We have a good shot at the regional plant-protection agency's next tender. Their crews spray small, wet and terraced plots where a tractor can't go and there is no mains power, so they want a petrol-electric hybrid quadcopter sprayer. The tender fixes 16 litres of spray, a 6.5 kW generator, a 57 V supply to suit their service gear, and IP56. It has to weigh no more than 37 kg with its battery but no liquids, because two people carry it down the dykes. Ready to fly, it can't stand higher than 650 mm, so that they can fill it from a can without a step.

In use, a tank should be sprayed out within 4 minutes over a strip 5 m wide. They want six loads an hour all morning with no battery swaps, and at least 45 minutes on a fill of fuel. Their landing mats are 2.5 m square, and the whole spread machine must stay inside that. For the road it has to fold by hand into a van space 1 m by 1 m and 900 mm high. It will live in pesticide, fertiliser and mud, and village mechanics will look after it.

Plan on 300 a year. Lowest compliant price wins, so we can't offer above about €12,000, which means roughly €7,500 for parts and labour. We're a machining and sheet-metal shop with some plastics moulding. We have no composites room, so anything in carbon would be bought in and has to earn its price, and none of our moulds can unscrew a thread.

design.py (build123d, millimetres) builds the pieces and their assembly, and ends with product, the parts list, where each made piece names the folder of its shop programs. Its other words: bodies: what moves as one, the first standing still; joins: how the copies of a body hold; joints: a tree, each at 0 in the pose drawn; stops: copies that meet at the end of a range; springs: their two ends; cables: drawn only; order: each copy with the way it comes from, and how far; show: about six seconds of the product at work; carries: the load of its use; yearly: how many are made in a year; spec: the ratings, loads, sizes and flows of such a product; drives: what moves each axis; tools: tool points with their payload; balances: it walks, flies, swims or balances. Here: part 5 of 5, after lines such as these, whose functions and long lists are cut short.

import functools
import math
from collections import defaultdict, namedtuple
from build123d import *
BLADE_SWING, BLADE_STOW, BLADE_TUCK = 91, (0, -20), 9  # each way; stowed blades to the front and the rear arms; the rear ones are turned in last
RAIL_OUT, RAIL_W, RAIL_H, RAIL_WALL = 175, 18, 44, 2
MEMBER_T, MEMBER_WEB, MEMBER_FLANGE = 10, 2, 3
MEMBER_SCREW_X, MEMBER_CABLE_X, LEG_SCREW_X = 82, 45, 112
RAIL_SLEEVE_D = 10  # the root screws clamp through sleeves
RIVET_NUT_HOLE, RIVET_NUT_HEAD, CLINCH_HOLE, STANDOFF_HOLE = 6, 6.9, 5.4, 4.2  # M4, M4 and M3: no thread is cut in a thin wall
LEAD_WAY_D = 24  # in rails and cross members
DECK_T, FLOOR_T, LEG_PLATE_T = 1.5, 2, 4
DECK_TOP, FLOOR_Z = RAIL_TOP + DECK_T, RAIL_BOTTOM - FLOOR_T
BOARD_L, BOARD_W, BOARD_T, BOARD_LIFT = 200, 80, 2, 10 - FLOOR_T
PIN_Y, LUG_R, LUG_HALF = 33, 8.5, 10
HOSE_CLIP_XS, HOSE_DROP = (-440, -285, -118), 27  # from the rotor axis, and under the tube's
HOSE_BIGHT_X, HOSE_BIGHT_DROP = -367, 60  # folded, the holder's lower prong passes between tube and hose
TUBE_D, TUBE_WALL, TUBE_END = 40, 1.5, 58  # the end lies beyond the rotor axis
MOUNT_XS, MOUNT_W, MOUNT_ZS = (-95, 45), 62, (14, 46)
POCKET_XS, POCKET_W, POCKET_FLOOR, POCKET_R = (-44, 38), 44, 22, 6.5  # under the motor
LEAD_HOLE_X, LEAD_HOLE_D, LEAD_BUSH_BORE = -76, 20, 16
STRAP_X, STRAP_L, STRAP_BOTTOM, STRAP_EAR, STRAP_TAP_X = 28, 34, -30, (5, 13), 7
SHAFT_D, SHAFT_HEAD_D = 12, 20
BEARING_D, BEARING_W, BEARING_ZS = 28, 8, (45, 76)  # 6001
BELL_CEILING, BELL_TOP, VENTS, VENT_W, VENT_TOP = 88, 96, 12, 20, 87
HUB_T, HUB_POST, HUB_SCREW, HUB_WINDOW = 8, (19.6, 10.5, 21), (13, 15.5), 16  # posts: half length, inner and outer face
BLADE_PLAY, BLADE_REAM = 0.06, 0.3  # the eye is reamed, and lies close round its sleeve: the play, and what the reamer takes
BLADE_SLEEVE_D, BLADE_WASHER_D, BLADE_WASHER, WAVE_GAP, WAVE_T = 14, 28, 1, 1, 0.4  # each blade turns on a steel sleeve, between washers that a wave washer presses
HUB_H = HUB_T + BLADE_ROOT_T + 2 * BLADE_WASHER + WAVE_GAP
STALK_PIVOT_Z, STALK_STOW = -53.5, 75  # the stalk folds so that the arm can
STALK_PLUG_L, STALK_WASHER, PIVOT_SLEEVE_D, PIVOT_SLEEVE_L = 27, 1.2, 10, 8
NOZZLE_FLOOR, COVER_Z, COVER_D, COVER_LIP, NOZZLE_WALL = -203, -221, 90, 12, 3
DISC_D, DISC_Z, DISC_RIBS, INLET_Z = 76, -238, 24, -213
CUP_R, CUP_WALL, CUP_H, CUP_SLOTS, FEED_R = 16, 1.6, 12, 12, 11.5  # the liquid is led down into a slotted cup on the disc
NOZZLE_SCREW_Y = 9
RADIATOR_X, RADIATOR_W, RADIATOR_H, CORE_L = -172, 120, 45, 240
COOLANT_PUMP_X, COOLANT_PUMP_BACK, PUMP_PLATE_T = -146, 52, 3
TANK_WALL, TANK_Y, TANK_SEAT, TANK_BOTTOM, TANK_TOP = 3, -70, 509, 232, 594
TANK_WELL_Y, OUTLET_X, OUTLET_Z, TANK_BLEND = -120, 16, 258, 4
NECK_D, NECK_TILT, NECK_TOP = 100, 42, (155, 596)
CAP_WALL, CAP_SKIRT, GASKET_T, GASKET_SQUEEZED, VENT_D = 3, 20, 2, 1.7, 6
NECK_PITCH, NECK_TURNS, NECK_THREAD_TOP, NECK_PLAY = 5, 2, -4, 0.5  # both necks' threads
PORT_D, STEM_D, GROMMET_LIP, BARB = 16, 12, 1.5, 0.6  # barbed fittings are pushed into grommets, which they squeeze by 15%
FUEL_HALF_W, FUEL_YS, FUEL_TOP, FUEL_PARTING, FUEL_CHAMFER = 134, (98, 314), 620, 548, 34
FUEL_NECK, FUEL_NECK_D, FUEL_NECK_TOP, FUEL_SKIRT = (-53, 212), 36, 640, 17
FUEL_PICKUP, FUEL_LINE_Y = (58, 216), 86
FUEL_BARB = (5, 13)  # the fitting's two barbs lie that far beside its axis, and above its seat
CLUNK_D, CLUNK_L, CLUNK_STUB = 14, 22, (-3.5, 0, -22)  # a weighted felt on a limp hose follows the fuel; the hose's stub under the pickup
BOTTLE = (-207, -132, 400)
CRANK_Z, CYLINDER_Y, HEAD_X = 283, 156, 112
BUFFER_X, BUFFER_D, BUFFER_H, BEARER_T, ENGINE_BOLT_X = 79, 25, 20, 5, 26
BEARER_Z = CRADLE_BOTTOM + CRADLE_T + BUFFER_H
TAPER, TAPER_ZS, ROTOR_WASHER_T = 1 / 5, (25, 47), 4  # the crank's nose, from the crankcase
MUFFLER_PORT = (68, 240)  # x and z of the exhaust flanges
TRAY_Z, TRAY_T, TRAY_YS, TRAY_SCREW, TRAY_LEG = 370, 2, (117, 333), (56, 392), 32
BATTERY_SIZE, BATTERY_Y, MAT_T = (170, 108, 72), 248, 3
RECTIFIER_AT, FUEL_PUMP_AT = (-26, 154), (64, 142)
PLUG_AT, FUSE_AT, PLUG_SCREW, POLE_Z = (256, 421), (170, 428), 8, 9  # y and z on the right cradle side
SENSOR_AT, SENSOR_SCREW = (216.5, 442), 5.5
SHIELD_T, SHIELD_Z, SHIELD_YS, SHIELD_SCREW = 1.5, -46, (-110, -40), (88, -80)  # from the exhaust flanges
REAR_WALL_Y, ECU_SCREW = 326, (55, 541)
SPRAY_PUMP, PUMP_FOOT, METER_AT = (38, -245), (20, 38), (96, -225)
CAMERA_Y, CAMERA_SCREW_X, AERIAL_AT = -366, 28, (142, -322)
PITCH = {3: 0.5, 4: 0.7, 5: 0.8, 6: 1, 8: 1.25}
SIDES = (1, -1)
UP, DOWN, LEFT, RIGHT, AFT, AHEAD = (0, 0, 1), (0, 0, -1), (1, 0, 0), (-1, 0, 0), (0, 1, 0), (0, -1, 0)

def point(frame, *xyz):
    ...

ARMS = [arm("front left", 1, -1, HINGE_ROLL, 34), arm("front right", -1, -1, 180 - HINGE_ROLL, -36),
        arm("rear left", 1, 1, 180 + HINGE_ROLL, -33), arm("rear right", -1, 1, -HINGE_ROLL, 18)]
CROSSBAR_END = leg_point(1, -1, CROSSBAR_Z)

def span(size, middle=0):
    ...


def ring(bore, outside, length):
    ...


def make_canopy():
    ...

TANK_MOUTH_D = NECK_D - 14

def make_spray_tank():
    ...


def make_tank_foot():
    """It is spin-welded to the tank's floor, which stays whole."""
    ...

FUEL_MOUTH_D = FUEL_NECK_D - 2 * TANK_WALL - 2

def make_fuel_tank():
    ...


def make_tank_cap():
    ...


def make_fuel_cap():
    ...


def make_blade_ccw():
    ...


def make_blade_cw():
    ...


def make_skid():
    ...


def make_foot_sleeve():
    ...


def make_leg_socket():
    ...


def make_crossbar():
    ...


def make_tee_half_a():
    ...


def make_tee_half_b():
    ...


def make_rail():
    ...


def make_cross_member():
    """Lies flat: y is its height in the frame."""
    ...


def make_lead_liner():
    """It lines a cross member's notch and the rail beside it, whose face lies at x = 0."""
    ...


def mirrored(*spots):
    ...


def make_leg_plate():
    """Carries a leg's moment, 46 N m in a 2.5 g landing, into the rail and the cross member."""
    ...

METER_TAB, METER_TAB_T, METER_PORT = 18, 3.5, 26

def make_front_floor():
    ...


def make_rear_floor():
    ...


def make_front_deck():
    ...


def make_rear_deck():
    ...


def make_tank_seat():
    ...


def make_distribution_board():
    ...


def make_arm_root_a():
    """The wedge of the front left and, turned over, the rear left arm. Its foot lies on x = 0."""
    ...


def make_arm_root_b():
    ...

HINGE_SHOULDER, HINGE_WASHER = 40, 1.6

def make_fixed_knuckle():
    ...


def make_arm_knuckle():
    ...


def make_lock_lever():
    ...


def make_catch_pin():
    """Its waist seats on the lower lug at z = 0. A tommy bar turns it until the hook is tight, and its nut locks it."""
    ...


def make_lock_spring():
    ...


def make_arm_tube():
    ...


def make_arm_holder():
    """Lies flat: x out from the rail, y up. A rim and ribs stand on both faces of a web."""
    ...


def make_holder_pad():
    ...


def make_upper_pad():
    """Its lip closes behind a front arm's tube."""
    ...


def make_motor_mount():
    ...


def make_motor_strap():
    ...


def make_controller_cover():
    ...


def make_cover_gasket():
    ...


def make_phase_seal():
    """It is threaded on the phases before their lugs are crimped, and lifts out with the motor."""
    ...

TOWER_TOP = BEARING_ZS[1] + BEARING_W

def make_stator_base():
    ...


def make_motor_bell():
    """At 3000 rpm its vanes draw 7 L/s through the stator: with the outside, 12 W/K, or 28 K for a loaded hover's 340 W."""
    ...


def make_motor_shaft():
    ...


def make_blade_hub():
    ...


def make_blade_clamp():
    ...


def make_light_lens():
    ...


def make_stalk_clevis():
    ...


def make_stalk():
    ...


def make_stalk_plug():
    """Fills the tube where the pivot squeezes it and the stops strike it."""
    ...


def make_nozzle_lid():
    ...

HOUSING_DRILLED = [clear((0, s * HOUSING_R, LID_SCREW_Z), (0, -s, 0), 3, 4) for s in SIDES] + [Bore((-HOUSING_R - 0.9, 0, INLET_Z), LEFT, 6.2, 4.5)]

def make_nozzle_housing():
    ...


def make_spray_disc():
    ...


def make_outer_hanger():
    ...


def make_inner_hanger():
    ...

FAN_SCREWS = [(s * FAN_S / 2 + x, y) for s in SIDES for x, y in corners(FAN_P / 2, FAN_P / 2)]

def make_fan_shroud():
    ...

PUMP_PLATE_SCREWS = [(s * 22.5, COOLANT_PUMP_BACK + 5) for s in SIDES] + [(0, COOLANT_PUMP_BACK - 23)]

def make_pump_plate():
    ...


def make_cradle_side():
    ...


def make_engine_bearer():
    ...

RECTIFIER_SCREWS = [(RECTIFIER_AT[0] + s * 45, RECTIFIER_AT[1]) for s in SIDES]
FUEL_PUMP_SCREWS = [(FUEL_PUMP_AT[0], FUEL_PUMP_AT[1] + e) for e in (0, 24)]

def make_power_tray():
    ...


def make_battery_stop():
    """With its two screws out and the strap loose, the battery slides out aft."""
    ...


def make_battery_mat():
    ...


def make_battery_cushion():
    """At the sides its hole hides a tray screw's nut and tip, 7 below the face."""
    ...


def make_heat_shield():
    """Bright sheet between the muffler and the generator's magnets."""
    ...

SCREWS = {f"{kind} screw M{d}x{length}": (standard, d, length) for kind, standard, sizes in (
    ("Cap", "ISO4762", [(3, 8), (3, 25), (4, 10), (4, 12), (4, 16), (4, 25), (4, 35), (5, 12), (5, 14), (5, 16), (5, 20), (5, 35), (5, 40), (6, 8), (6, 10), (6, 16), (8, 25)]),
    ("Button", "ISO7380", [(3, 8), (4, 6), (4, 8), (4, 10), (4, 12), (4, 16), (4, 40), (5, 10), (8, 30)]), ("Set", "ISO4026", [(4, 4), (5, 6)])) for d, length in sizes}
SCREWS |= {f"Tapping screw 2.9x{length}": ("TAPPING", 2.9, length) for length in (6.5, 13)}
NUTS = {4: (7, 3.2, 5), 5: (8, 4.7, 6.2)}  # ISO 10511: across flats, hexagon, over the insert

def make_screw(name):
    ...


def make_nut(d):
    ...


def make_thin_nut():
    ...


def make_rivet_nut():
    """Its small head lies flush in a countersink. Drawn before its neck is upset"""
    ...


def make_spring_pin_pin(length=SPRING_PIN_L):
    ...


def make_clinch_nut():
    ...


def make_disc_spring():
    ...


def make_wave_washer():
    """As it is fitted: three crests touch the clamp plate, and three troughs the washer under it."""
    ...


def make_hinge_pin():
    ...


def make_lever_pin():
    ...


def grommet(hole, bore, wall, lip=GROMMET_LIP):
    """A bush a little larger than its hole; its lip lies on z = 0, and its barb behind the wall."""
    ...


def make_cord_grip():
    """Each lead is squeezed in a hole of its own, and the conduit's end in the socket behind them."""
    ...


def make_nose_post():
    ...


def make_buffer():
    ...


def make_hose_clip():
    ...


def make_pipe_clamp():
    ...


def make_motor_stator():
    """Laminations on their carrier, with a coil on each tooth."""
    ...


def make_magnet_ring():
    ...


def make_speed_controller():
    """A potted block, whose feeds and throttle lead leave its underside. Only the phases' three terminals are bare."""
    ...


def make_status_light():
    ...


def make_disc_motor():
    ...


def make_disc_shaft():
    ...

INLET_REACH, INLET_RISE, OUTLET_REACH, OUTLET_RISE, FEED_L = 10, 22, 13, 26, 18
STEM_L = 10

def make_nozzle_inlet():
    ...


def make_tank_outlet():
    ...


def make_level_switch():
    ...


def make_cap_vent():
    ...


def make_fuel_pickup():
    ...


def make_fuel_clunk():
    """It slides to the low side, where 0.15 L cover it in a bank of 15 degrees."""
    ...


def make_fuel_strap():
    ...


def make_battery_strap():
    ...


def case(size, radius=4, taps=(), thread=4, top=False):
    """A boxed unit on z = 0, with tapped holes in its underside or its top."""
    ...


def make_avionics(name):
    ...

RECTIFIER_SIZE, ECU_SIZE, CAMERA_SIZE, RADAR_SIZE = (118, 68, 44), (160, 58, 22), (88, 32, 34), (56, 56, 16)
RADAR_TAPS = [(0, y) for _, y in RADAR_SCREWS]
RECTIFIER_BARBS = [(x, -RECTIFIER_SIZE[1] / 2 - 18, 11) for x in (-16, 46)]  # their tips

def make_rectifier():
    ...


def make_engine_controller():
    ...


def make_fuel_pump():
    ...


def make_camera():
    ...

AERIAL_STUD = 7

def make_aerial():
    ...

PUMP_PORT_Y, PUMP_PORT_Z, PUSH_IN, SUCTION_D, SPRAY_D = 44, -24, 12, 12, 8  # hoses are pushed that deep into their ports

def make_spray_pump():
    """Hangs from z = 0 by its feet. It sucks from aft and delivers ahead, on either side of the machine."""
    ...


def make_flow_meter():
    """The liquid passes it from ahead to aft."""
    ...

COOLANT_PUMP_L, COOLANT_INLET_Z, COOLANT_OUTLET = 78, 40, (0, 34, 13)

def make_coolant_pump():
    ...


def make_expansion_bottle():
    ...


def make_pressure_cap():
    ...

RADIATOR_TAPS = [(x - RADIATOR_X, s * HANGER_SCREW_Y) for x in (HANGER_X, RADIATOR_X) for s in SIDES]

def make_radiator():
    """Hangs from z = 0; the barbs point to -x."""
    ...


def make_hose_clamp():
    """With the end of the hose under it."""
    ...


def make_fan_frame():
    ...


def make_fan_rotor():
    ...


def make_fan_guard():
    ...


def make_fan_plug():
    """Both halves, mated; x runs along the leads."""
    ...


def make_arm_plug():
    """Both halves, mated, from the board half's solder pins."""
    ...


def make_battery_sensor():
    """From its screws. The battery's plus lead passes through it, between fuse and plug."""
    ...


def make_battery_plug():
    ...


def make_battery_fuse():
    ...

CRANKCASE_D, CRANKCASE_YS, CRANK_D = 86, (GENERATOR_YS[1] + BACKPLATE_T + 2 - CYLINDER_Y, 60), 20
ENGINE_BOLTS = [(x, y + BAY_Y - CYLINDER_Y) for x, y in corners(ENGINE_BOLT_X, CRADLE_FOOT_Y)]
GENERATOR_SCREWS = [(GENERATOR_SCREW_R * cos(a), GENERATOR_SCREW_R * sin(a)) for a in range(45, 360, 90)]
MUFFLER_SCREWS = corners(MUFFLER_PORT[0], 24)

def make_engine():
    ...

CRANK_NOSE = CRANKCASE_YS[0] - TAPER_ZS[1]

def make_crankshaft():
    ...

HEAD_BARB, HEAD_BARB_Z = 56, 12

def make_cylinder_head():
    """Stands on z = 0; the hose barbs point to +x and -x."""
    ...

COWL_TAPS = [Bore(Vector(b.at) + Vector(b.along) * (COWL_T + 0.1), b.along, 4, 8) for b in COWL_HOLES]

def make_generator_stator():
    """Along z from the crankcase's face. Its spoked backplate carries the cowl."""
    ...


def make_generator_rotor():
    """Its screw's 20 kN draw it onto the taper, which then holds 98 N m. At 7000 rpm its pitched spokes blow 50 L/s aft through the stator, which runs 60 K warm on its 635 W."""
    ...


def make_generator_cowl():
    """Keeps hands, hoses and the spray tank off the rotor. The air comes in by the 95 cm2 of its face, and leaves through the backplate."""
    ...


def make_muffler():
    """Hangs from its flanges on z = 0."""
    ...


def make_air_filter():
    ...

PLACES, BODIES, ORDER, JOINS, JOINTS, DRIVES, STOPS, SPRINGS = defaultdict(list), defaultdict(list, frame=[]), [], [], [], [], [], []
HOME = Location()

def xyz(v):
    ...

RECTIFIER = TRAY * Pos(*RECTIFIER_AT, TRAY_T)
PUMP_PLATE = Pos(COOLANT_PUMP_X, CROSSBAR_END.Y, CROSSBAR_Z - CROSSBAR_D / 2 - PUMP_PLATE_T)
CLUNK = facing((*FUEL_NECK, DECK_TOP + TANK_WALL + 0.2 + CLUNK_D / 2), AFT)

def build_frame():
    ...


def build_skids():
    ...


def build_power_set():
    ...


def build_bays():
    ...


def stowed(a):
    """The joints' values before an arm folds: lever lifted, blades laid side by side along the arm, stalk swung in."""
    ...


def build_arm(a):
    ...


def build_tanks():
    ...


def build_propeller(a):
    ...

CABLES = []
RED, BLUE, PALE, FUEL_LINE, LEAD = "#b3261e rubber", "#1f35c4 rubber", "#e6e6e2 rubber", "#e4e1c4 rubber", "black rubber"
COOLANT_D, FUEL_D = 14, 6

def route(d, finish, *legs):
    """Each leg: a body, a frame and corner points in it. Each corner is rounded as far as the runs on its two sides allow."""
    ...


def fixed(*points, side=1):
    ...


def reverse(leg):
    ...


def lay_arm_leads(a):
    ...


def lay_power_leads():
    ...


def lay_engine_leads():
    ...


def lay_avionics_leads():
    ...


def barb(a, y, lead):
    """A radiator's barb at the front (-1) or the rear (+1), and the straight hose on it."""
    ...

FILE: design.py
def lay_coolant_hoses():
    """Pump, right head, rectifier, left head, left radiator, right radiator. The hose between the radiators passes behind the front legs, and the return ahead of the right one.
    All three radiator hoses hang in loops, which the fold draws out as they ride over the stowed rear rotors."""
    left, right = ARMS[:2]
    pump, head = (COOLANT_PUMP_X, CROSSBAR_END.Y + COOLANT_PUMP_BACK), (HEAD_X + HEAD_BARB_Z, CYLINDER_Y)
    pump_z, low, high = PUMP_PLATE.position.Z, CRANK_Z - HEAD_BARB, CRANK_Z + HEAD_BARB
    (x0, y0, z), (x1, y1, _) = (point(RECTIFIER, *tip) for tip in RECTIFIER_BARBS)
    ahead = y0 - 46
    route(COOLANT_D, BLUE, fixed((-pump[0], pump[1] + COOLANT_OUTLET[1], pump_z + COOLANT_OUTLET[2]), (150, 20, pump_z + COOLANT_OUTLET[2]), (*head, 176), (*head, low), side=-1))
    route(COOLANT_D, BLUE, fixed((-head[0], head[1], high), (-head[0], head[1], z), (-head[0] - 4, ahead, z), (x0, ahead, z), (x0, y0, z)))
    route(COOLANT_D, BLUE, fixed((x1, y1, z), (x1, ahead, z), (head[0], ahead, z), (head[0], 62, 180), (*head, 180), (*head, low)))
    route(COOLANT_D, BLUE, fixed((*head, high), (*head, 390), (160, 70, 451), (168, -90, 451), (206, -165, 430), (300, -236, 305)), reverse(barb(left, 1, 60)))
    route(COOLANT_D, BLUE, barb(left, -1, 60), fixed((262, -300, 350), (200, -168, 372), (-100, -168, 372), (-212, -184, 372), (-222, -190, 245), (-296, -250, 245), (-300, -256, 416)), reverse(barb(right, 1, 90)))
    route(COOLANT_D, BLUE, barb(right, -1, 60), fixed((-262, -340, 280), (-160, -382, 280), (-100, -310, 385), (*pump, 340), (*pump, pump_z + COOLANT_INLET_Z)))
    route(SPRAY_D, BLUE, fixed((*BOTTLE[:2], BOTTLE[2] - 14), (*BOTTLE[:2], 335), (pump[0], pump[1] + 12, 285), (pump[0], pump[1] + 12, pump_z + 34)))


def lay_spray_hoses(a):
    z, well = FLOOR_Z + PUMP_PORT_Z, TANK_WELL_Y - GROMMET_LIP - OUTLET_REACH
    pump, meter = span(2 * (PUMP_PORT_Y - PUSH_IN), SPRAY_PUMP[1]), span(2 * (METER_PORT - PUSH_IN), METER_AT[1])  # the floors of their front and rear ports
    route(SUCTION_D, PALE, fixed((OUTLET_X, well, OUTLET_Z + OUTLET_RISE), (OUTLET_X, well, 330), (SPRAY_PUMP[0], well - 8, z), (SPRAY_PUMP[0], pump[1] + PUSH_IN + 4, z), (SPRAY_PUMP[0], pump[1], z), side=a.side))
    stem = TANK_WELL_Y - GROMMET_LIP + STEM_L
    route(SPRAY_D, PALE, ("tank", HOME, *((a.side * x, y, z) for x, y, z in ((OUTLET_X, stem, OUTLET_Z), (OUTLET_X, stem + 16, OUTLET_Z), (30, -62, TANK_BOTTOM + TANK_WALL + 4)))))  # sucks from the floor
    turn = pump[0] - PUSH_IN - (METER_AT[0] - SPRAY_PUMP[0]) / 2
    route(SPRAY_D, PALE, fixed((SPRAY_PUMP[0], pump[0], z), (SPRAY_PUMP[0], turn, z), (METER_AT[0], turn, z), (METER_AT[0], meter[0], z), side=a.side))
    inlet, clipped = (HOUSING_DRILLED[-1].at[0] - INLET_REACH, 0), -HOSE_DROP
    bight = [(HOSE_CLIP_XS[0], 0, clipped), (HOSE_CLIP_XS[0] + 19, 0, clipped), *((x, 0, -HOSE_BIGHT_DROP) for x in span(40, HOSE_BIGHT_X)), (HOSE_CLIP_XS[1] - 22, 0, clipped), (HOSE_CLIP_XS[1], 0, clipped)]
    route(SPRAY_D, PALE, fixed((METER_AT[0], meter[1], z), (METER_AT[0], -162, z), (166, -164, 416), (166, -60, 384), (180, 120, 396), (200, 230, 415), side=a.side),
          (f"{a.name} arm", a.drive, (HOSE_CLIP_XS[0] - 45, 0, clipped), *bight, (HOSE_CLIP_XS[2] + 6, 0, clipped), (-72, 0, clipped)),
          (f"{a.name} stalk", a.drive * Pos(0, 0, STALK_PIVOT_Z), (*inlet, -124), (*inlet, INLET_Z + INLET_RISE)))


def lay_hoses():
    """Every hose is clipped or locked on its fitting; only the large coolant clamps are drawn"""
    lay_coolant_hoses()
    for a in ARMS[2:]:
        lay_spray_hoses(a)
    for s in SIDES:  # fuel: feed and return
        x, pump_z = MEMBER_CABLE_X + 4 * s, TRAY_Z + TRAY_T + 28
        port, z = FUEL_PICKUP[0] + FUEL_BARB[0] * s, FUEL_TOP + GROMMET_LIP + FUEL_BARB[1]
        route(FUEL_D, FUEL_LINE, fixed((port, FUEL_PICKUP[1] - 16, z), (port, 170, z), (x, 122, FUEL_TOP + 8), (x, FUEL_LINE_Y, 590), (x, FUEL_LINE_Y, 470),
                                       (FUEL_PUMP_AT[0] + 9 * s, 68, pump_z), (FUEL_PUMP_AT[0] + 9 * s, FUEL_PUMP_AT[1] - 46, pump_z)))
    stub, (x, y, z) = Vector(*FUEL_PICKUP, FUEL_TOP + GROMMET_LIP) + CLUNK_STUB, point(CLUNK, 0, 0, CLUNK_L / 2)
    route(FUEL_D, FUEL_LINE, fixed(tuple(stub), (stub.X, stub.Y, z + 20), (stub.X - 24, y + 44, z), (x, y + 44, z), (x, y, z)))  # long enough for the clunk to reach every wall
    route(FUEL_D, FUEL_LINE, fixed((FUEL_PUMP_AT[0] + 18, 118, pump_z), (92, 118, pump_z), (110, 118, pump_z), (110, 205, 345), (110, 262, 316), (29, 262, 316)))


def lay_cables():
    lay_power_leads()
    for a in ARMS:
        lay_arm_leads(a)
    lay_engine_leads()
    lay_avionics_leads()
    lay_hoses()


def build():
    build_frame()
    build_skids()
    build_power_set()
    build_bays()
    for a in ARMS:
        build_arm(a)
    build_tanks()
    for a in ARMS:
        build_propeller(a)
    lay_cables()


def copies(name, shape):
    return [place * shape for place in PLACES[name]]


def screws(name):
    return copies(name, make_screw(name))


build()

if __name__ == "__main__":
    assembly = Compound(children=[
        *copies("Rail", make_rail()),  # Rail
        *copies("Cross member", make_cross_member()),  # Cross member
        *copies("Front floor", make_front_floor()),  # Front floor
        *copies("Rear floor", make_rear_floor()),  # Rear floor
        *copies("Leg plate", make_leg_plate()),  # Leg plate
        *copies("Front deck", make_front_deck()),  # Front deck
        *copies("Rear deck", make_rear_deck()),  # Rear deck
        *copies("Distribution board", make_distribution_board()),  # Distribution board
        *copies("Arm root A", make_arm_root_a()),  # Arm root A
        *copies("Arm root B", make_arm_root_b()),  # Arm root B
        *copies("Fixed knuckle", make_fixed_knuckle()),  # Fixed knuckle
        *copies("Arm knuckle", make_arm_knuckle()),  # Arm knuckle
        *copies("Lock lever", make_lock_lever()),  # Lock lever
        *copies("Catch pin", make_catch_pin()),  # Catch pin
        *copies("Lock spring", make_lock_spring()),  # Lock spring
        *copies("Arm tube", make_arm_tube()),  # Arm tube
        *copies("Arm holder", make_arm_holder()),  # Arm holder
        *copies("Holder pad", make_holder_pad()),  # Holder pad
        *copies("Upper pad", make_upper_pad()),  # Upper pad
        *copies("Motor mount", make_motor_mount()),  # Motor mount
        *copies("Motor strap", make_motor_strap()),  # Motor strap
        *copies("Controller cover", make_controller_cover()),  # Controller cover
        *copies("Stator base", make_stator_base()),  # Stator base
        *copies("Motor bell", make_motor_bell()),  # Motor bell
        *copies("Motor shaft", make_motor_shaft()),  # Motor shaft
        *copies("Blade hub", make_blade_hub()),  # Blade hub
        *copies("Blade clamp", make_blade_clamp()),  # Blade clamp
        *copies("Blade CCW", make_blade_ccw()),  # Blade CCW
        *copies("Blade CW", make_blade_cw()),  # Blade CW
        *copies("Light lens", make_light_lens()),  # Light lens
        *copies("Stalk clevis", make_stalk_clevis()),  # Stalk clevis
        *copies("Stalk", make_stalk()),  # Stalk
        *copies("Stalk plug", make_stalk_plug()),  # Stalk plug
        *copies("Nozzle lid", make_nozzle_lid()),  # Nozzle lid
        *copies("Nozzle housing", make_nozzle_housing()),  # Nozzle housing
        *copies("Spray disc", make_spray_disc()),  # Spray disc
        *copies("Outer hanger", make_outer_hanger()),  # Outer hanger
        *copies("Inner hanger", make_inner_hanger()),  # Inner hanger
        *copies("Fan shroud", make_fan_shroud()),  # Fan shroud
        *copies("Pump plate", make_pump_plate()),  # Pump plate
        *copies("Cradle side", make_cradle_side()),  # Cradle side
        *copies("Engine bearer", make_engine_bearer()),  # Engine bearer

        *copies("Power tray", make_power_tray()),  # Power tray
        *copies("Heat shield", make_heat_shield()),  # Heat shield
        *copies("Skid", make_skid()),  # Skid
        *copies("Foot sleeve", make_foot_sleeve()),  # Foot sleeve
        *copies("Leg socket", make_leg_socket()),  # Leg socket
        *copies("Crossbar", make_crossbar()),  # Crossbar
        *copies("Tee half A", make_tee_half_a()),  # Tee half A
        *copies("Tee half B", make_tee_half_b()),  # Tee half B
        *copies("Canopy", make_canopy()),  # Canopy
        *copies("Tank seat", make_tank_seat()),  # Tank seat
        *copies("Spray tank", make_spray_tank()),  # Spray tank
        *copies("Fuel tank", make_fuel_tank()),  # Fuel tank
        *copies("Tank cap", make_tank_cap()),  # Tank cap
        *copies("Fuel cap", make_fuel_cap()),  # Fuel cap
        *copies("Tank foot", make_tank_foot()),  # Tank foot
        *copies("Generator cowl", make_generator_cowl()),  # Generator cowl
        *copies("Cover gasket", make_cover_gasket()),  # Cover gasket
        *copies("Phase seal", make_phase_seal()),  # Phase seal
        *copies("Battery stop", make_battery_stop()),  # Battery stop
        *copies("Battery mat", make_battery_mat()),  # Battery mat
        *copies("Battery cushion", make_battery_cushion()),  # Battery cushion
        *copies("Washer M5", ring(5.3, 10, 1)),  # Washer M5
        *copies("Washer M8", ring(8.4, 16, HINGE_WASHER)),  # Washer M8
        *copies("Friction washer", ring(5.3, 15, STALK_WASHER)),  # Friction washer
        *copies("Disc spring", make_disc_spring()),  # Disc spring
        *copies("Pivot sleeve", ring(5.3, PIVOT_SLEEVE_D, PIVOT_SLEEVE_L)),  # Pivot sleeve
        *copies("Blade washer", ring(BLADE_SLEEVE_D + 0.3, BLADE_WASHER_D, BLADE_WASHER)),  # Blade washer
        *copies("Wave washer", make_wave_washer()),  # Wave washer
        *copies("Blade sleeve", ring(8.1, BLADE_SLEEVE_D - BLADE_PLAY, HUB_H - HUB_T)),  # Blade sleeve
        *copies("Rail sleeve", ring(5.3, RAIL_SLEEVE_D, RAIL_W)),  # Rail sleeve
        *copies("Stator pin", make_spring_pin_pin()),  # Stator pin
        *copies("Mount pin", make_spring_pin_pin()),  # Mount pin
        *copies("Cord pin", make_spring_pin_pin(TUBE_D)),  # Cord pin
        *copies("Bearing outer ring", ring(17.7, BEARING_D, BEARING_W)),  # Bearing outer ring
        *copies("Bearing inner ring", ring(SHAFT_D, 17.1, BEARING_W)),  # Bearing inner ring
        *copies("Large washer M5", ring(5.3, 15, 1.2)),  # Large washer M5
        *copies("Thick washer M8", ring(8.4, 23, ROTOR_WASHER_T)),  # Thick washer M8
        *copies("Long spacer", ring(SHAFT_D + 0.1, 16, BEARING_ZS[1] - BEARING_ZS[0] - BEARING_W)),  # Long spacer
        *copies("Short spacer", ring(SHAFT_D + 0.1, 16, BELL_CEILING - TOWER_TOP)),  # Short spacer
        *copies("Board standoff", ring(3, STANDOFF_HOLE, FLOOR_T + BOARD_LIFT)),  # Board standoff
        *copies("Nose post", make_nose_post()),  # Nose post
        *copies("Hinge pin", make_hinge_pin()),  # Hinge pin
        *copies("Lever pin", make_lever_pin()),  # Lever pin
        *copies("Hinge bush", ring(8.04, 10, 2 * LUG_HALF)),  # Hinge bush
        *copies("Hose clip", make_hose_clip()),  # Hose clip
        *copies("Pipe clamp", make_pipe_clamp()),  # Pipe clamp
        *copies("Rubber mount", make_buffer()),  # Rubber mount
        *copies("Tank gasket", ring(TANK_MOUTH_D, NECK_D + 2 * NECK_PLAY + 0.2, GASKET_T)),  # Tank gasket
        *copies("Fuel gasket", ring(FUEL_MOUTH_D, FUEL_NECK_D + 2 * NECK_PLAY + 0.2, GASKET_T)),  # Fuel gasket
        *copies("Tank grommet", grommet(PORT_D, 0.97 * STEM_D, TANK_WALL)),  # Tank grommet
        *copies("Lead bush", ring(LEAD_BUSH_BORE, LEAD_HOLE_D + 0.4, POCKET_FLOOR - MOUNT_ZS[0])),  # Lead bush
        *copies("Lead liner", make_lead_liner()),  # Lead liner
        *copies("Lead grommet", grommet(7, 4.5, 2.5, 1)),  # Lead grommet
        *copies("Harness grommet", grommet(LEAD_WAY_D, 20, MEMBER_WEB)),  # Harness grommet
        *copies("Harness cord grip", make_cord_grip()),  # Harness cord grip
        *copies("Fan guard", make_fan_guard()),  # Fan guard
        *copies("Cap vent", make_cap_vent()),  # Cap vent
        *copies("Fuel strap", make_fuel_strap()),  # Fuel strap
        *copies("Battery strap", make_battery_strap()),  # Battery strap
        *copies("Tank outlet", make_tank_outlet()),  # Tank outlet
        *copies("Nozzle inlet", make_nozzle_inlet()),  # Nozzle inlet
        *copies("Level switch", make_level_switch()),  # Level switch
        *copies("Fuel pickup", make_fuel_pickup()),  # Fuel pickup
        *copies("Fuel clunk", make_fuel_clunk()),  # Fuel clunk
        *copies("Motor stator", make_motor_stator()),  # Motor stator
        *copies("Magnet ring", make_magnet_ring()),  # Magnet ring
        *copies("Speed controller", make_speed_controller()),  # Speed controller
        *copies("Status light", make_status_light()),  # Status light
        *copies("Disc motor", make_disc_motor()),  # Disc motor
        *copies("Disc motor shaft", make_disc_shaft()),  # Disc motor shaft
        *copies("Radiator", make_radiator()),  # Radiator
        *copies("Hose clamp", make_hose_clamp()),  # Hose clamp
        *copies("Fan frame", make_fan_frame()),  # Fan frame
        *copies("Fan rotor", make_fan_rotor()),  # Fan rotor
        *copies("Fan plug", make_fan_plug()),  # Fan plug
        *copies("Arm plug", make_arm_plug()),  # Arm plug
        *copies("Battery plug", make_battery_plug()),  # Battery plug
        *copies("Battery fuse", make_battery_fuse()),  # Battery fuse
        *copies("Battery sensor", make_battery_sensor()),  # Battery sensor
        *copies("Coolant pump", make_coolant_pump()),  # Coolant pump
        *copies("Expansion bottle", make_expansion_bottle()),  # Expansion bottle
        *copies("Pressure cap", make_pressure_cap()),  # Pressure cap
        *copies("Engine", make_engine()),  # Engine
        *copies("Crankshaft", make_crankshaft()),  # Crankshaft
        *copies("Cylinder head", make_cylinder_head()),  # Cylinder head
        *copies("Generator stator", make_generator_stator()),  # Generator stator
        *copies("Generator rotor", make_generator_rotor()),  # Generator rotor
        *copies("Muffler", make_muffler()),  # Muffler
        *copies("Air filter", make_air_filter()),  # Air filter
        *copies("Fuel pump", make_fuel_pump()),  # Fuel pump
        *copies("Rectifier", make_rectifier()),  # Rectifier
        *copies("Engine controller", make_engine_controller()),  # Engine controller
        *copies("Battery", case(BATTERY_SIZE, 6)),  # Battery
        *copies("Spray pump", make_spray_pump()),  # Spray pump
        *copies("Flow meter", make_flow_meter()),  # Flow meter
        *copies("Camera", make_camera()),  # Camera
        *copies("Terrain radar", case(RADAR_SIZE, 5, RADAR_TAPS, top=True)),  # Terrain radar
        *copies("Aerial", make_aerial()),  # Aerial
        *copies("Flight controller", make_avionics("Flight controller")),  # Flight controller
        *copies("Power module", make_avionics("Power module")),  # Power module
        *copies("Bus hub", make_avionics("Bus hub")),  # Bus hub
        *copies("Radio", make_avionics("Radio")),  # Radio
        *copies("Satellite receiver", make_avionics("Satellite receiver")),  # Satellite receiver
        *screws("Cap screw M3x8"),  # Cap screw M3x8
        *screws("Cap screw M3x25"),  # Cap screw M3x25
        *screws("Cap screw M4x10"),  # Cap screw M4x10
        *screws("Cap screw M4x12"),  # Cap screw M4x12
        *screws("Cap screw M4x16"),  # Cap screw M4x16
        *screws("Cap screw M4x25"),  # Cap screw M4x25
        *screws("Cap screw M4x35"),  # Cap screw M4x35
        *screws("Cap screw M5x12"),  # Cap screw M5x12
        *screws("Cap screw M5x14"),  # Cap screw M5x14
        *screws("Cap screw M5x16"),  # Cap screw M5x16
        *screws("Cap screw M5x20"),  # Cap screw M5x20
        *screws("Cap screw M5x35"),  # Cap screw M5x35
        *screws("Cap screw M5x40"),  # Cap screw M5x40
        *screws("Cap screw M6x8"),  # Cap screw M6x8
        *screws("Cap screw M6x10"),  # Cap screw M6x10
        *screws("Cap screw M6x16"),  # Cap screw M6x16
        *screws("Cap screw M8x25"),  # Cap screw M8x25
        *screws("Button screw M3x8"),  # Button screw M3x8
        *screws("Button screw M4x6"),  # Button screw M4x6
        *screws("Button screw M4x8"),  # Button screw M4x8
        *screws("Button screw M4x10"),  # Button screw M4x10
        *screws("Button screw M4x12"),  # Button screw M4x12
        *screws("Button screw M4x16"),  # Button screw M4x16
        *screws("Button screw M4x40"),  # Button screw M4x40
        *screws("Button screw M5x10"),  # Button screw M5x10
        *screws("Button screw M8x30"),  # Button screw M8x30
        *screws("Set screw M4x4"),  # Set screw M4x4
        *screws("Set screw M5x6"),  # Set screw M5x6
        *screws("Tapping screw 2.9x6.5"),  # Tapping screw 2.9x6.5
        *screws("Tapping screw 2.9x13"),  # Tapping screw 2.9x13
        *copies("Lock nut M4", make_nut(4)),  # Lock nut M4
        *copies("Lock nut M5", make_nut(5)),  # Lock nut M5
        *copies("Thin nut M6", make_thin_nut()),  # Thin nut M6
        *copies("Rivet nut M4", make_rivet_nut()),  # Rivet nut M4
        *copies("Clinch nut M4", make_clinch_nut()),  # Clinch nut M4
    ])

BLACK, YELLOW, NYLON, MILKY = "#17181a paint", "#f7e300 plastic", "#1d1e20 plastic", "#f1f0ee plastic"


def made(material, finish="#17181a anodised"):
    return {"material": material, "finish": finish}


def bought(name, grams, material="plastic", finish=NYLON, threads=(), **words):
    return {"bought": name, "grams": grams, "material": material, "finish": finish, **({"threads": list(threads)} if threads else {}), **words}


def stainless(standard, black=False):
    return {"bought": standard, "material": "stainless steel A2", "finish": "blackened steel" if black else "stainless steel"}


def thread(d, start, way, length, male=False):
    return {"male": male, "d": d, "pitch": PITCH[d], "from": xyz(start), "to": xyz(Vector(start) + Vector(way) * length)}


def tapped(spots, z, way, d=4, length=9):
    return [thread(d, (x, y, z), way, length) for x, y in spots]


AL, AL_HARD, AL_SHEET, AL_PROFILE, GF_NYLON = "aluminium 6061-T6", "aluminium 7075-T6", "aluminium 5052-H32", "aluminium 6063-T6", "PA6-GF30"
ENGINE_NAME = "two-stroke petrol motor, two opposed cylinders, 124 cc, liquid-cooled, injected, 7.3 kW at 7500 rpm"
ROTOR_MOTOR_NAME = "frameless outrunner motor 96 x 20, 36 slots, 42 poles, 110 rpm/V, 57 V 4800 W peak"
FAN_NAME, DISC_MOTOR_NAME = "axial fan 120 x 120 x 25 with brushless motor, 24 V 5 W", "sealed brushless motor 28 mm, 57 V 100 W, with its driver: speed by CAN"

MADE = {
    "Rail": made(AL_PROFILE), "Cross member": made(AL), "Front floor": made(AL_SHEET), "Rear floor": made(AL_SHEET), "Leg plate": made(AL_HARD), "Front deck": made(AL_SHEET), "Rear deck": made(AL_SHEET),
    "Distribution board": made("FR4", "green plastic"), "Arm root A": made(AL), "Arm root B": made(AL), "Fixed knuckle": made(AL_HARD), "Arm knuckle": made(AL_HARD),
    "Lock lever": made(AL_HARD), "Catch pin": made("alloy steel 42CrMo4", "zinc steel"), "Lock spring": made("stainless steel 304", "stainless steel"), "Arm tube": made(AL_HARD), "Arm holder": made(GF_NYLON, NYLON),
    "Holder pad": made("rubber EPDM", "black rubber"), "Motor mount": made(AL_PROFILE), "Motor strap": made(AL_PROFILE), "Controller cover": made(GF_NYLON, NYLON),
    "Stator base": made(AL), "Motor bell": made(AL), "Motor shaft": made("stainless steel 303", "stainless steel"), "Blade hub": made(AL_HARD), "Blade clamp": made(AL_HARD),
    "Blade CCW": made("PBT-GF30", "#3a3b3d plastic"), "Blade CW": made("PBT-GF30", "#3a3b3d plastic"), "Light lens": made("PC", "clear"), "Stalk clevis": made(AL), "Stalk": made(AL),
    "Stalk plug": made(AL, "aluminium"), "Heat shield": made(AL_SHEET, "aluminium"), "Tank seat": made("rubber EPDM", "black rubber"),
    "Nozzle lid": made(AL), "Nozzle housing": made("PP-GF30", NYLON), "Spray disc": made("acetal (POM)", NYLON), "Outer hanger": made(AL), "Inner hanger": made(AL),
    "Fan shroud": made(AL_SHEET), "Pump plate": made(AL_SHEET), "Cradle side": made(AL_SHEET), "Engine bearer": made(AL), "Power tray": made(AL_SHEET), "Skid": made(AL, BLACK),
    "Foot sleeve": made("rubber EPDM", "black rubber"), "Leg socket": made(AL), "Crossbar": made(AL), "Tee half A": made(GF_NYLON, NYLON), "Tee half B": made(GF_NYLON, NYLON),
    "Canopy": made("ASA", YELLOW), "Spray tank": made("HDPE", MILKY), "Fuel tank": made("HDPE", MILKY), "Tank cap": made("PP", NYLON), "Fuel cap": made("HDPE", NYLON),
    "Upper pad": made("rubber EPDM", "black rubber"), "Tank foot": made("HDPE", NYLON), "Generator cowl": made(AL_SHEET), "Cover gasket": made("rubber EPDM", "black rubber"),
    "Phase seal": made("rubber EPDM", "black rubber"), "Battery stop": made(AL_SHEET), "Battery mat": made("foam", "black foam"), "Battery cushion": made("foam", "black foam"),
}
BOUGHT = {
    **{name: stainless(f"{standard} {'' if standard == 'TAPPING' else 'M'}{d}x{length}", standard == "ISO4762") for name, (standard, d, length) in SCREWS.items()},
    "Cap screw M8x25": {"bought": "ISO4762 M8x25", "material": "alloy steel 12.9", "finish": "blackened steel"},
    **{f"Lock nut M{d}": stainless(f"ISO10511 M{d}") for d in NUTS},
    "Thin nut M6": stainless("ISO4035 M6"), "Clinch nut M4": {"bought": "CLINCH M4"}, "Board standoff": {"bought": "STANDOFF M3x10"},
    "Rivet nut M4": bought("flush blind rivet nut M4, small countersunk head, for 0.5 to 3 mm, steel", 1.1, "steel", "zinc steel", [thread(4, (0, 0, -6), DOWN, 4.5)]),
    "Washer M5": stainless("ISO7089 M5"), "Washer M8": stainless("ISO7089 M8"),
    "Wave washer": bought("three-wave spring washer 15 x 26 x 0.4, 1.8 high when free, 200 N at 1 high, stainless", 1.1, "stainless spring steel", "stainless steel", flexible=True),
    "Bearing outer ring": {"bought": "BEARING 6001"}, "Bearing inner ring": {"bought": "BEARING 6001"},
    "Friction washer": bought("plastic washer M5, 5.3 x 15 x 1.2, wide, nylon", 0.2, "nylon", "white plastic"), "Blade washer": bought("thrust washer 14.3 x 28 x 1, nylon", 0.5, "nylon", "white plastic"),
    "Disc spring": bought("disc spring DIN 2093 A, 10 x 5.2 x 0.5, 325 N, stainless", 0.2, "stainless spring steel", "stainless steel", flexible=True),
    "Pivot sleeve": bought("aluminium round spacer M5 x 8, plain, outside 10", 1.2, "aluminium", "aluminium"), "Rail sleeve": bought("aluminium round spacer M5 x 18, plain, outside 10", 2.7, "aluminium", "aluminium"),
    "Blade sleeve": bought("ground spacer sleeve 8 x 14 x 20, outside d8, stainless", 16.2, "stainless steel", "stainless steel"),
    **{name: bought("slotted spring pin ISO 8752 3 x 12, heavy duty, 6.32 kN", 0.393, "spring steel", "oiled spring steel", flexible=True) for name in ("Stator pin", "Mount pin")},
    "Cord pin": bought("slotted spring pin ISO 8752 3 x 40, heavy duty, 6.32 kN", 1.3, "spring steel", "oiled spring steel", flexible=True),
    "Large washer M5": bought("large washer M5, ISO 7093", 1.5, "steel", "zinc steel"), "Thick washer M8": bought("thick hardened washer M8, DIN 6340, 8.4 x 23 x 4", 11.3, "steel", "blackened steel"),
    "Long spacer": bought("ground spacer sleeve 12 x 16 x 23", 16, "steel", "steel"), "Short spacer": bought("ground spacer sleeve 12 x 16 x 4", 3, "steel", "steel"),
    "Nose post": bought("hexagon standoff M4 x 44, aluminium", 4.5, "aluminium", BLACK, [thread(4, (0, 0, 0), UP, 10), thread(4, (0, 0, RAIL_H), DOWN, 10)]),
    "Hinge pin": bought("shoulder screw 8 x 40, M6, ISO 7379, 12.9, zinc flake ISO 10683", 23, "alloy steel 12.9", "zinc flake steel", [thread(6, (0, 0, 0), DOWN, 11, True)]),
    "Lever pin": bought("shoulder screw 6 x 20, M5, ISO 7379, 12.9, zinc flake ISO 10683", 8, "alloy steel 12.9", "zinc flake steel", [thread(5, (0, 0, 0), DOWN, 9.5, True)]),
    "Hinge bush": bought("wrapped composite bush 8 x 10 x 20", 4, "bronze and PTFE on steel", "bronze"),
    "Hose clip": bought("hose clip for 40 mm tube, nylon", 4, "nylon"),
    "Pipe clamp": bought("two-screw pipe clamp 40 mm with M6 boss", 55, "aluminium", BLACK, [thread(6, (0, 0, STRAP_BOTTOM), UP, 8)]),
    "Rubber mount": bought("rubber buffer mount 25 x 20 M6, two tapped holes", 26, "rubber on steel plates", "black rubber", [thread(6, (0, 0, 0), UP, 6), thread(6, (0, 0, BUFFER_H), DOWN, 6)]),
    "Tank gasket": bought("flat gasket 86 x 101 x 2, FKM", 6, "rubber FKM", "black rubber"), "Fuel gasket": bought("flat gasket 28 x 37 x 2, NBR", 1, "rubber NBR", "black rubber"),
    "Tank grommet": bought("top-hat tank grommet 12 x 16, FKM", 1.5, "rubber FKM", "black rubber"), "Lead bush": bought("rubber cable bush 16 x 20 x 8", 1.2, "rubber EPDM", "black rubber"),
    "Lead grommet": bought("cable grommet 4.5 x 7", 0.2, "rubber EPDM", "black rubber"), "Fan guard": bought("wire finger guard for a 120 mm fan", 24, "stainless steel", BLACK),
    "Harness grommet": bought("cable grommet 20 x 24", 3, "rubber EPDM", "black rubber"), "Lead liner": bought("oblong split cable grommet for a notch 13 x 20 in a 10 mm wall", 2, "rubber EPDM", "black rubber"),
    "Harness cord grip": bought("split strain relief bush for a 24 mm hole, 2 x 5.5 and 2 x 3.5 mm, with a socket for NW 12 conduit", 5, "rubber EPDM", "black rubber"),
    "Cap vent": bought("push-in breather valve 6 mm, FKM", 0.5, "rubber FKM", "black rubber"), "Fuel strap": bought("webbing strap 25 mm with cam buckle", 35, "fabric (polyester webbing)", "black fabric"),
    "Battery strap": bought("hook-and-loop strap 25 mm", 12, "fabric (nylon webbing)", "black fabric"),
    "Tank outlet": bought("barbed tank elbow 12 mm with strainer and self-closing quick coupling", 24, "nickel-plated brass", "chrome"),
    "Nozzle inlet": bought("bulkhead elbow M6 with side-ported feed tube and 0.3 bar anti-drip valve, for 8 mm hose", 18, "stainless steel 316", "stainless steel", [thread(6, (0, 0, 0), DOWN, 9, True)]),
    "Level switch": bought("push-in float switch 5 V with plug", 14, "PP", "white plastic"),
    "Fuel pickup": bought("low fuel tank fitting with feed and return side by side and 5 V level sender", 50, "acetal and brass", "chrome"),
    "Fuel clunk": bought("felt fuel filter clunk 14 x 22 for 3 mm hose", 14, "brass and felt", "brass"),
    "Motor stator": bought(ROTOR_MOTOR_NAME, 520, "electrical steel and copper", "copper"),
    "Magnet ring": bought(ROTOR_MOTOR_NAME, 235, "steel and neodymium", BLACK),
    "Speed controller": bought("potted field-oriented speed controller 57 V 120 A peak, with flying feed and PWM leads and three M4 phase terminals", 110, "FR4 in epoxy", "#2a2c30 plastic"),
    "Status light": bought("LED status light module 57 V 2 W with CAN input, for 40 mm tube", 9, "FR4", "white plastic"),
    "Disc motor": bought(DISC_MOTOR_NAME, 70, "aluminium, steel and copper", "aluminium", tapped([(0, s * NOZZLE_SCREW_Y) for s in SIDES], 0, UP, 3, 6)),
    "Disc motor shaft": bought(DISC_MOTOR_NAME, 10, "stainless steel", "stainless steel", [thread(4, (0, 0, DISC_Z - NOZZLE_FLOOR + 1), DOWN, 7, True)]),
    "Radiator": bought("brazed aluminium radiator 240 x 120 x 45 with 10 mm barbs and bleed screws", 630, "aluminium", BLACK, tapped(RADIATOR_TAPS, 0, DOWN, 4, 10) + tapped(FAN_SCREWS, -RADIATOR_H, UP, 4, 10)),
    "Hose clamp": bought("worm-drive hose clamp 12 to 16 mm", 9, "stainless steel", "chrome"),
    "Fan frame": bought(FAN_NAME, 101.5, "pbt, glass-filled"), "Fan rotor": bought(FAN_NAME, 70, "pbt, glass-filled, on a steel ring magnet", "dark grey plastic"),
    "Fan plug": bought("moulded cable plug pair 10 x 42, two poles, 24 V 3 A, IP66 when mated", 8, "nylon", "#f0a81e plastic"), "Battery plug": bought("QS13 anti-spark plug pair in its holder, 300 A, 400 A for a minute", 95, "nylon", "#b3261e plastic", tapped(mirrored((PLUG_SCREW, 0)), 0, UP)),
    "Arm plug": bought("latching two-pole plug pair with 7 mm contacts, right-angle board type, 75 A, 150 A for a minute", 30, "brass in nylon", "#f0a81e plastic"),
    "Battery fuse": bought("slow bolt-down fuse 300 A 70 V in a covered holder", 55, "pbt, glass-filled", threads=tapped(mirrored((PLUG_SCREW, 0)), 0, UP)),
    "Battery sensor": bought("Hall current sensor 400 A both ways, 5 V, 10 mm window, sealed", 22, threads=tapped(mirrored((SENSOR_SCREW, 0)), 0, UP)),
    "Coolant pump": bought("brushless coolant pump 24 V 30 W", 290, threads=tapped([(x, y - COOLANT_PUMP_BACK) for x, y in PUMP_PLATE_SCREWS], 0, DOWN)),
    "Expansion bottle": bought("coolant expansion bottle 0.15 L with bracket", 75, "PP", "#f08a96 plastic"), "Pressure cap": bought("radiator pressure cap 0.9 bar", 40, "stainless steel", "chrome"),
    "Engine": bought(ENGINE_NAME, 4300, "aluminium and steel", "#2b2c2e paint", tapped(ENGINE_BOLTS, BEARER_Z - CRANK_Z, DOWN, 6, 12) + tapped(MUFFLER_SCREWS, MUFFLER_PORT[1] - CRANK_Z, UP, 5)
                     + [thread(5, (x, CRANKCASE_YS[0], z), AFT, 12) for x, z in GENERATOR_SCREWS]),
    "Crankshaft": bought(ENGINE_NAME, 370, "steel", "steel", [thread(8, (0, CRANK_NOSE, 0), AFT, 25)]), "Cylinder head": bought(ENGINE_NAME, 310, "aluminium", "aluminium"),
    "Generator stator": bought("wound starter-generator stator 142 x 24, three-phase, 6.5 kW, with thermistor, on its backplate", 1850, "electrical steel and copper", "copper", [thread(4, b.at, b.along, b.depth) for b in COWL_TAPS]),
    "Generator rotor": bought("starter-generator magnet rotor 160 x 48 with fan spokes, keyed 1:5 taper bore 20", 1250, "steel, aluminium and neodymium", BLACK),
    "Muffler": bought("twin-port muffler for the 124 cc engine", 950, "stainless steel", BLACK, tapped(mirrored(SHIELD_SCREW), SHIELD_Z, DOWN, 4, 8)),
    "Air filter": bought("clamp-on cone air filter 36 mm", 110, "rubber and gauze", "#3a1416 paint"),
    "Fuel pump": bought("injection pump 12 V 25 W with filter and regulator", 260, "aluminium", "aluminium", tapped([(0, y - FUEL_PUMP_AT[1]) for _, y in FUEL_PUMP_SCREWS], 0, UP)),
    "Rectifier": bought("liquid-cooled active rectifier and starter 57 V 130 A, with 150 A output fuse; voltage and current set by CAN", 640, "aluminium", "aluminium", tapped([(x - RECTIFIER_AT[0], 0) for x, _ in RECTIFIER_SCREWS], 0, UP)),
    "Engine controller": bought("hybrid engine control unit 57 V with ignition, charge control, 12 V supply and latching three-pole stop button", 330, "aluminium", BLACK, tapped(mirrored((ECU_SCREW[0], 0)), 0, UP)),
    "Battery": bought("lithium battery 14S 10 Ah, 52 V, 25 C and 40 C for 10 s, charge 5 C, with protection board, thermistor and data plug", 3000, "lithium polymer", "#2a2c30 plastic"),
    "Spray pump": bought("brushless diaphragm pump 57 V 60 W, 5 L/min, with its driver: PWM input; push-in ports 12 and 8", 390), "Flow meter": bought("turbine flow meter 5 V, 0.3 to 6 L/min, push-in ports 8", 25, "acetal", "white plastic"),
    "Camera": bought("camera with two lamps, 12 V 6 W", 75, threads=tapped(mirrored((CAMERA_SCREW_X, 0)), CAMERA_SIZE[2], DOWN)),
    "Terrain radar": bought("terrain radar 24 GHz, 12 V 2 W", 70, threads=tapped(RADAR_TAPS, RADAR_SIZE[2], DOWN)),
    "Aerial": bought("2.4 GHz whip aerial with M6 stud", 12, threads=[thread(6, (0, 0, 0), UP, AERIAL_STUD, True)]),
    "Flight controller": bought("agricultural flight controller 5 V 5 W", 87, "aluminium", BLACK), "Power module": bought("fused power module 57 V to 24, 12 and 5 V, 100 W", 45, "aluminium", BLACK),
    "Bus hub": bought("hub board for two CAN buses, with two sense inputs, 12 V 1 W, cased", 40), "Radio": bought("sealed radio link 12 V 5 W, IP66, cooled through its base", 90, "aluminium", BLACK), "Satellite receiver": bought("satellite receiver with compass, 5 V", 30),
}


def all_at(kind, value):
    return {j["name"]: value for j in JOINTS if kind in j["name"]}


def running(turns):
    return all_at("rotor", 360 * turns) | all_at("disc", 720 * turns) | all_at("fan", 360 * turns) | {"crank": 720 * turns}


SPRAY_TURNS, NOZZLE = 4, ARMS[2].drive * Pos(0, 0, STALK_PIVOT_Z)
FOLDING = {name: value + (360 * SPRAY_TURNS if "rotor" in name else 0) for a in ARMS for name, value in stowed(a).items()}
TUCKED = all_at("lever", 0) | {f"{a.name} rotor": FOLDING[f"{a.name} rotor"] + BLADE_TUCK for a in ARMS if a.end > 0}

product = {
    "name": "Hybrid crop-spraying quadcopter, 16 L",
    "yearly": 300,
    "pieces": {name: {"folder": name.lower().replace(" ", "_"), **words} for name, words in MADE.items()} | BOUGHT,
    "bodies": dict(BODIES),
    "joins": JOINS,
    "joints": JOINTS,
    "stops": STOPS,
    "springs": SPRINGS,
    "drives": DRIVES,
    "tools": [{"on": "Spray tank-1", "at": [0, TANK_Y, 400], "payload_kg": 16}],
    "balances": True,
    "carries": [{"on": ["Spray tank-1"], "newtons": 160}, {"on": ["Fuel tank-1"], "newtons": 37}],
    # Rails and what they feed:
    #   57 V, 114 A: generator (three 10 mm2 phases), rectifier with its 150 A fuse, 16 mm2 to the rear board. The 14S battery joins it by 25 mm2, a 300 A fuse, a current sensor and the 300 A
    #     anti-spark plug, which is the isolator. Two 6 mm2 pairs with ring lugs link the rear board to the front one, and a 6 mm2 pair on a latching 75 A plug feeds each speed controller: 27 A in
    #     a hover with the spray tank empty, 48 A at 63 kg and 52 V, 53 A on the battery alone, and 76 A at full thrust. Three 10 mm2 phases go on to its motor (79 A, 115 A at peak).
    #     The boards' sealed sockets, fused at 3 A, feed the engine controller and the power module, and through a switch the two spray pumps (1 A each) and each arm's light and disc motor (1.6 A).
    #   Battery: it adds 70 A to a full tank's hover and 200 A to full thrust; with the engine stopped it gives 210 A in a hover and 360 A for the flare. The engine controller reads its current,
    #     its cells and its thermistor, and lowers the rectifier's voltage to hold the charge to 30 A (3 C), and to none above 45 C. A tank sprayed in 3 minutes after half a minute's ferry
    #     takes 2.4 Ah, which 5 minutes at the refill put back. The flight controller turns home at 6 Ah, the reserve for a stopped engine, and won't take off under 9.
    #   24 V, 3 A: power module to the coolant pump, and by the front board and the front arms' multicores to the four fans.
    #   12 V, 3 A: power module to bus hub, radio, camera and radar. The engine controller's own 12 V, 5 A feeds fuel pump, injector, throttle servo and both ignition leads.
    #   5 V, 3 A: power module to flight controller, satellite receiver, flow meters and level switch; the fuel sender and the battery's sensor hang on the engine controller.
    #   Signals: the flight controller's four throttle pulses run by the hub and the boards to the speed controllers, each on a pair of its own. Its engine bus (CAN) stays inside the frame.
    #     A second CAN bus, for the spray, runs by the power module's lead and the left link to the lights and the disc motors, whose four cores are 57 V, minus and this pair.
    #     One PWM lead from the hub starts, stops and meters each spray pump against its flow meter. No rotor, pump or disc turns without its command.
    #   Stop: the latching button on the engine controller has three poles. One cuts ignition and rectifier. The second opens stop line A, which switches off the supply of pumps, discs and lights.
    #     The third grounds stop line B. Only both lines together clamp the throttle pulses, so no single broken, chafed or unplugged lead stops a rotor; neither line leaves the frame.
    #     The hub reads both (B has 22k across its contact): if either is broken or grounded, the flight controller won't arm, or lands.
    #     The handset disarms the same drives from afar. With the engine stopped, the battery plug leaves all dead. The motors have no brakes or encoders.
    "cables": CABLES,
    "order": ORDER,
    "show": [{"move": running(SPRAY_TURNS), "seconds": 3, "steady": True}, {"move": FOLDING, "seconds": 1},
             *({"move": {f"{a.name} arm": a.fold for a in ARMS if a.end == end}, "seconds": 1.2} for end in SIDES), {"move": TUCKED, "seconds": 0.4}],
    "spec": {"size": [None, None, 650], "grams": 37000, "volts": 57, "watts": 6500,
             "loads": [{"on": "Motor mount-1", "newtons": 216, "way": UP}],  # one rotor's full thrust
             "ip": 56,
             "flows": [{"of": "water", "bar": 0.05, "in": [0, TANK_Y, 400], "out": [OUTLET_X, TANK_WELL_Y - GROMMET_LIP - OUTLET_REACH, OUTLET_Z + OUTLET_RISE - 2], "bore": 6},
                       {"of": "water", "bar": 0.5, "in": xyz(point(NOZZLE, HOUSING_DRILLED[-1].at[0] - INLET_REACH, 0, INLET_Z + INLET_RISE - 2)), "out": xyz(point(NOZZLE, -FEED_R, 0, INLET_Z - 2.5)), "bore": 3}]},
}
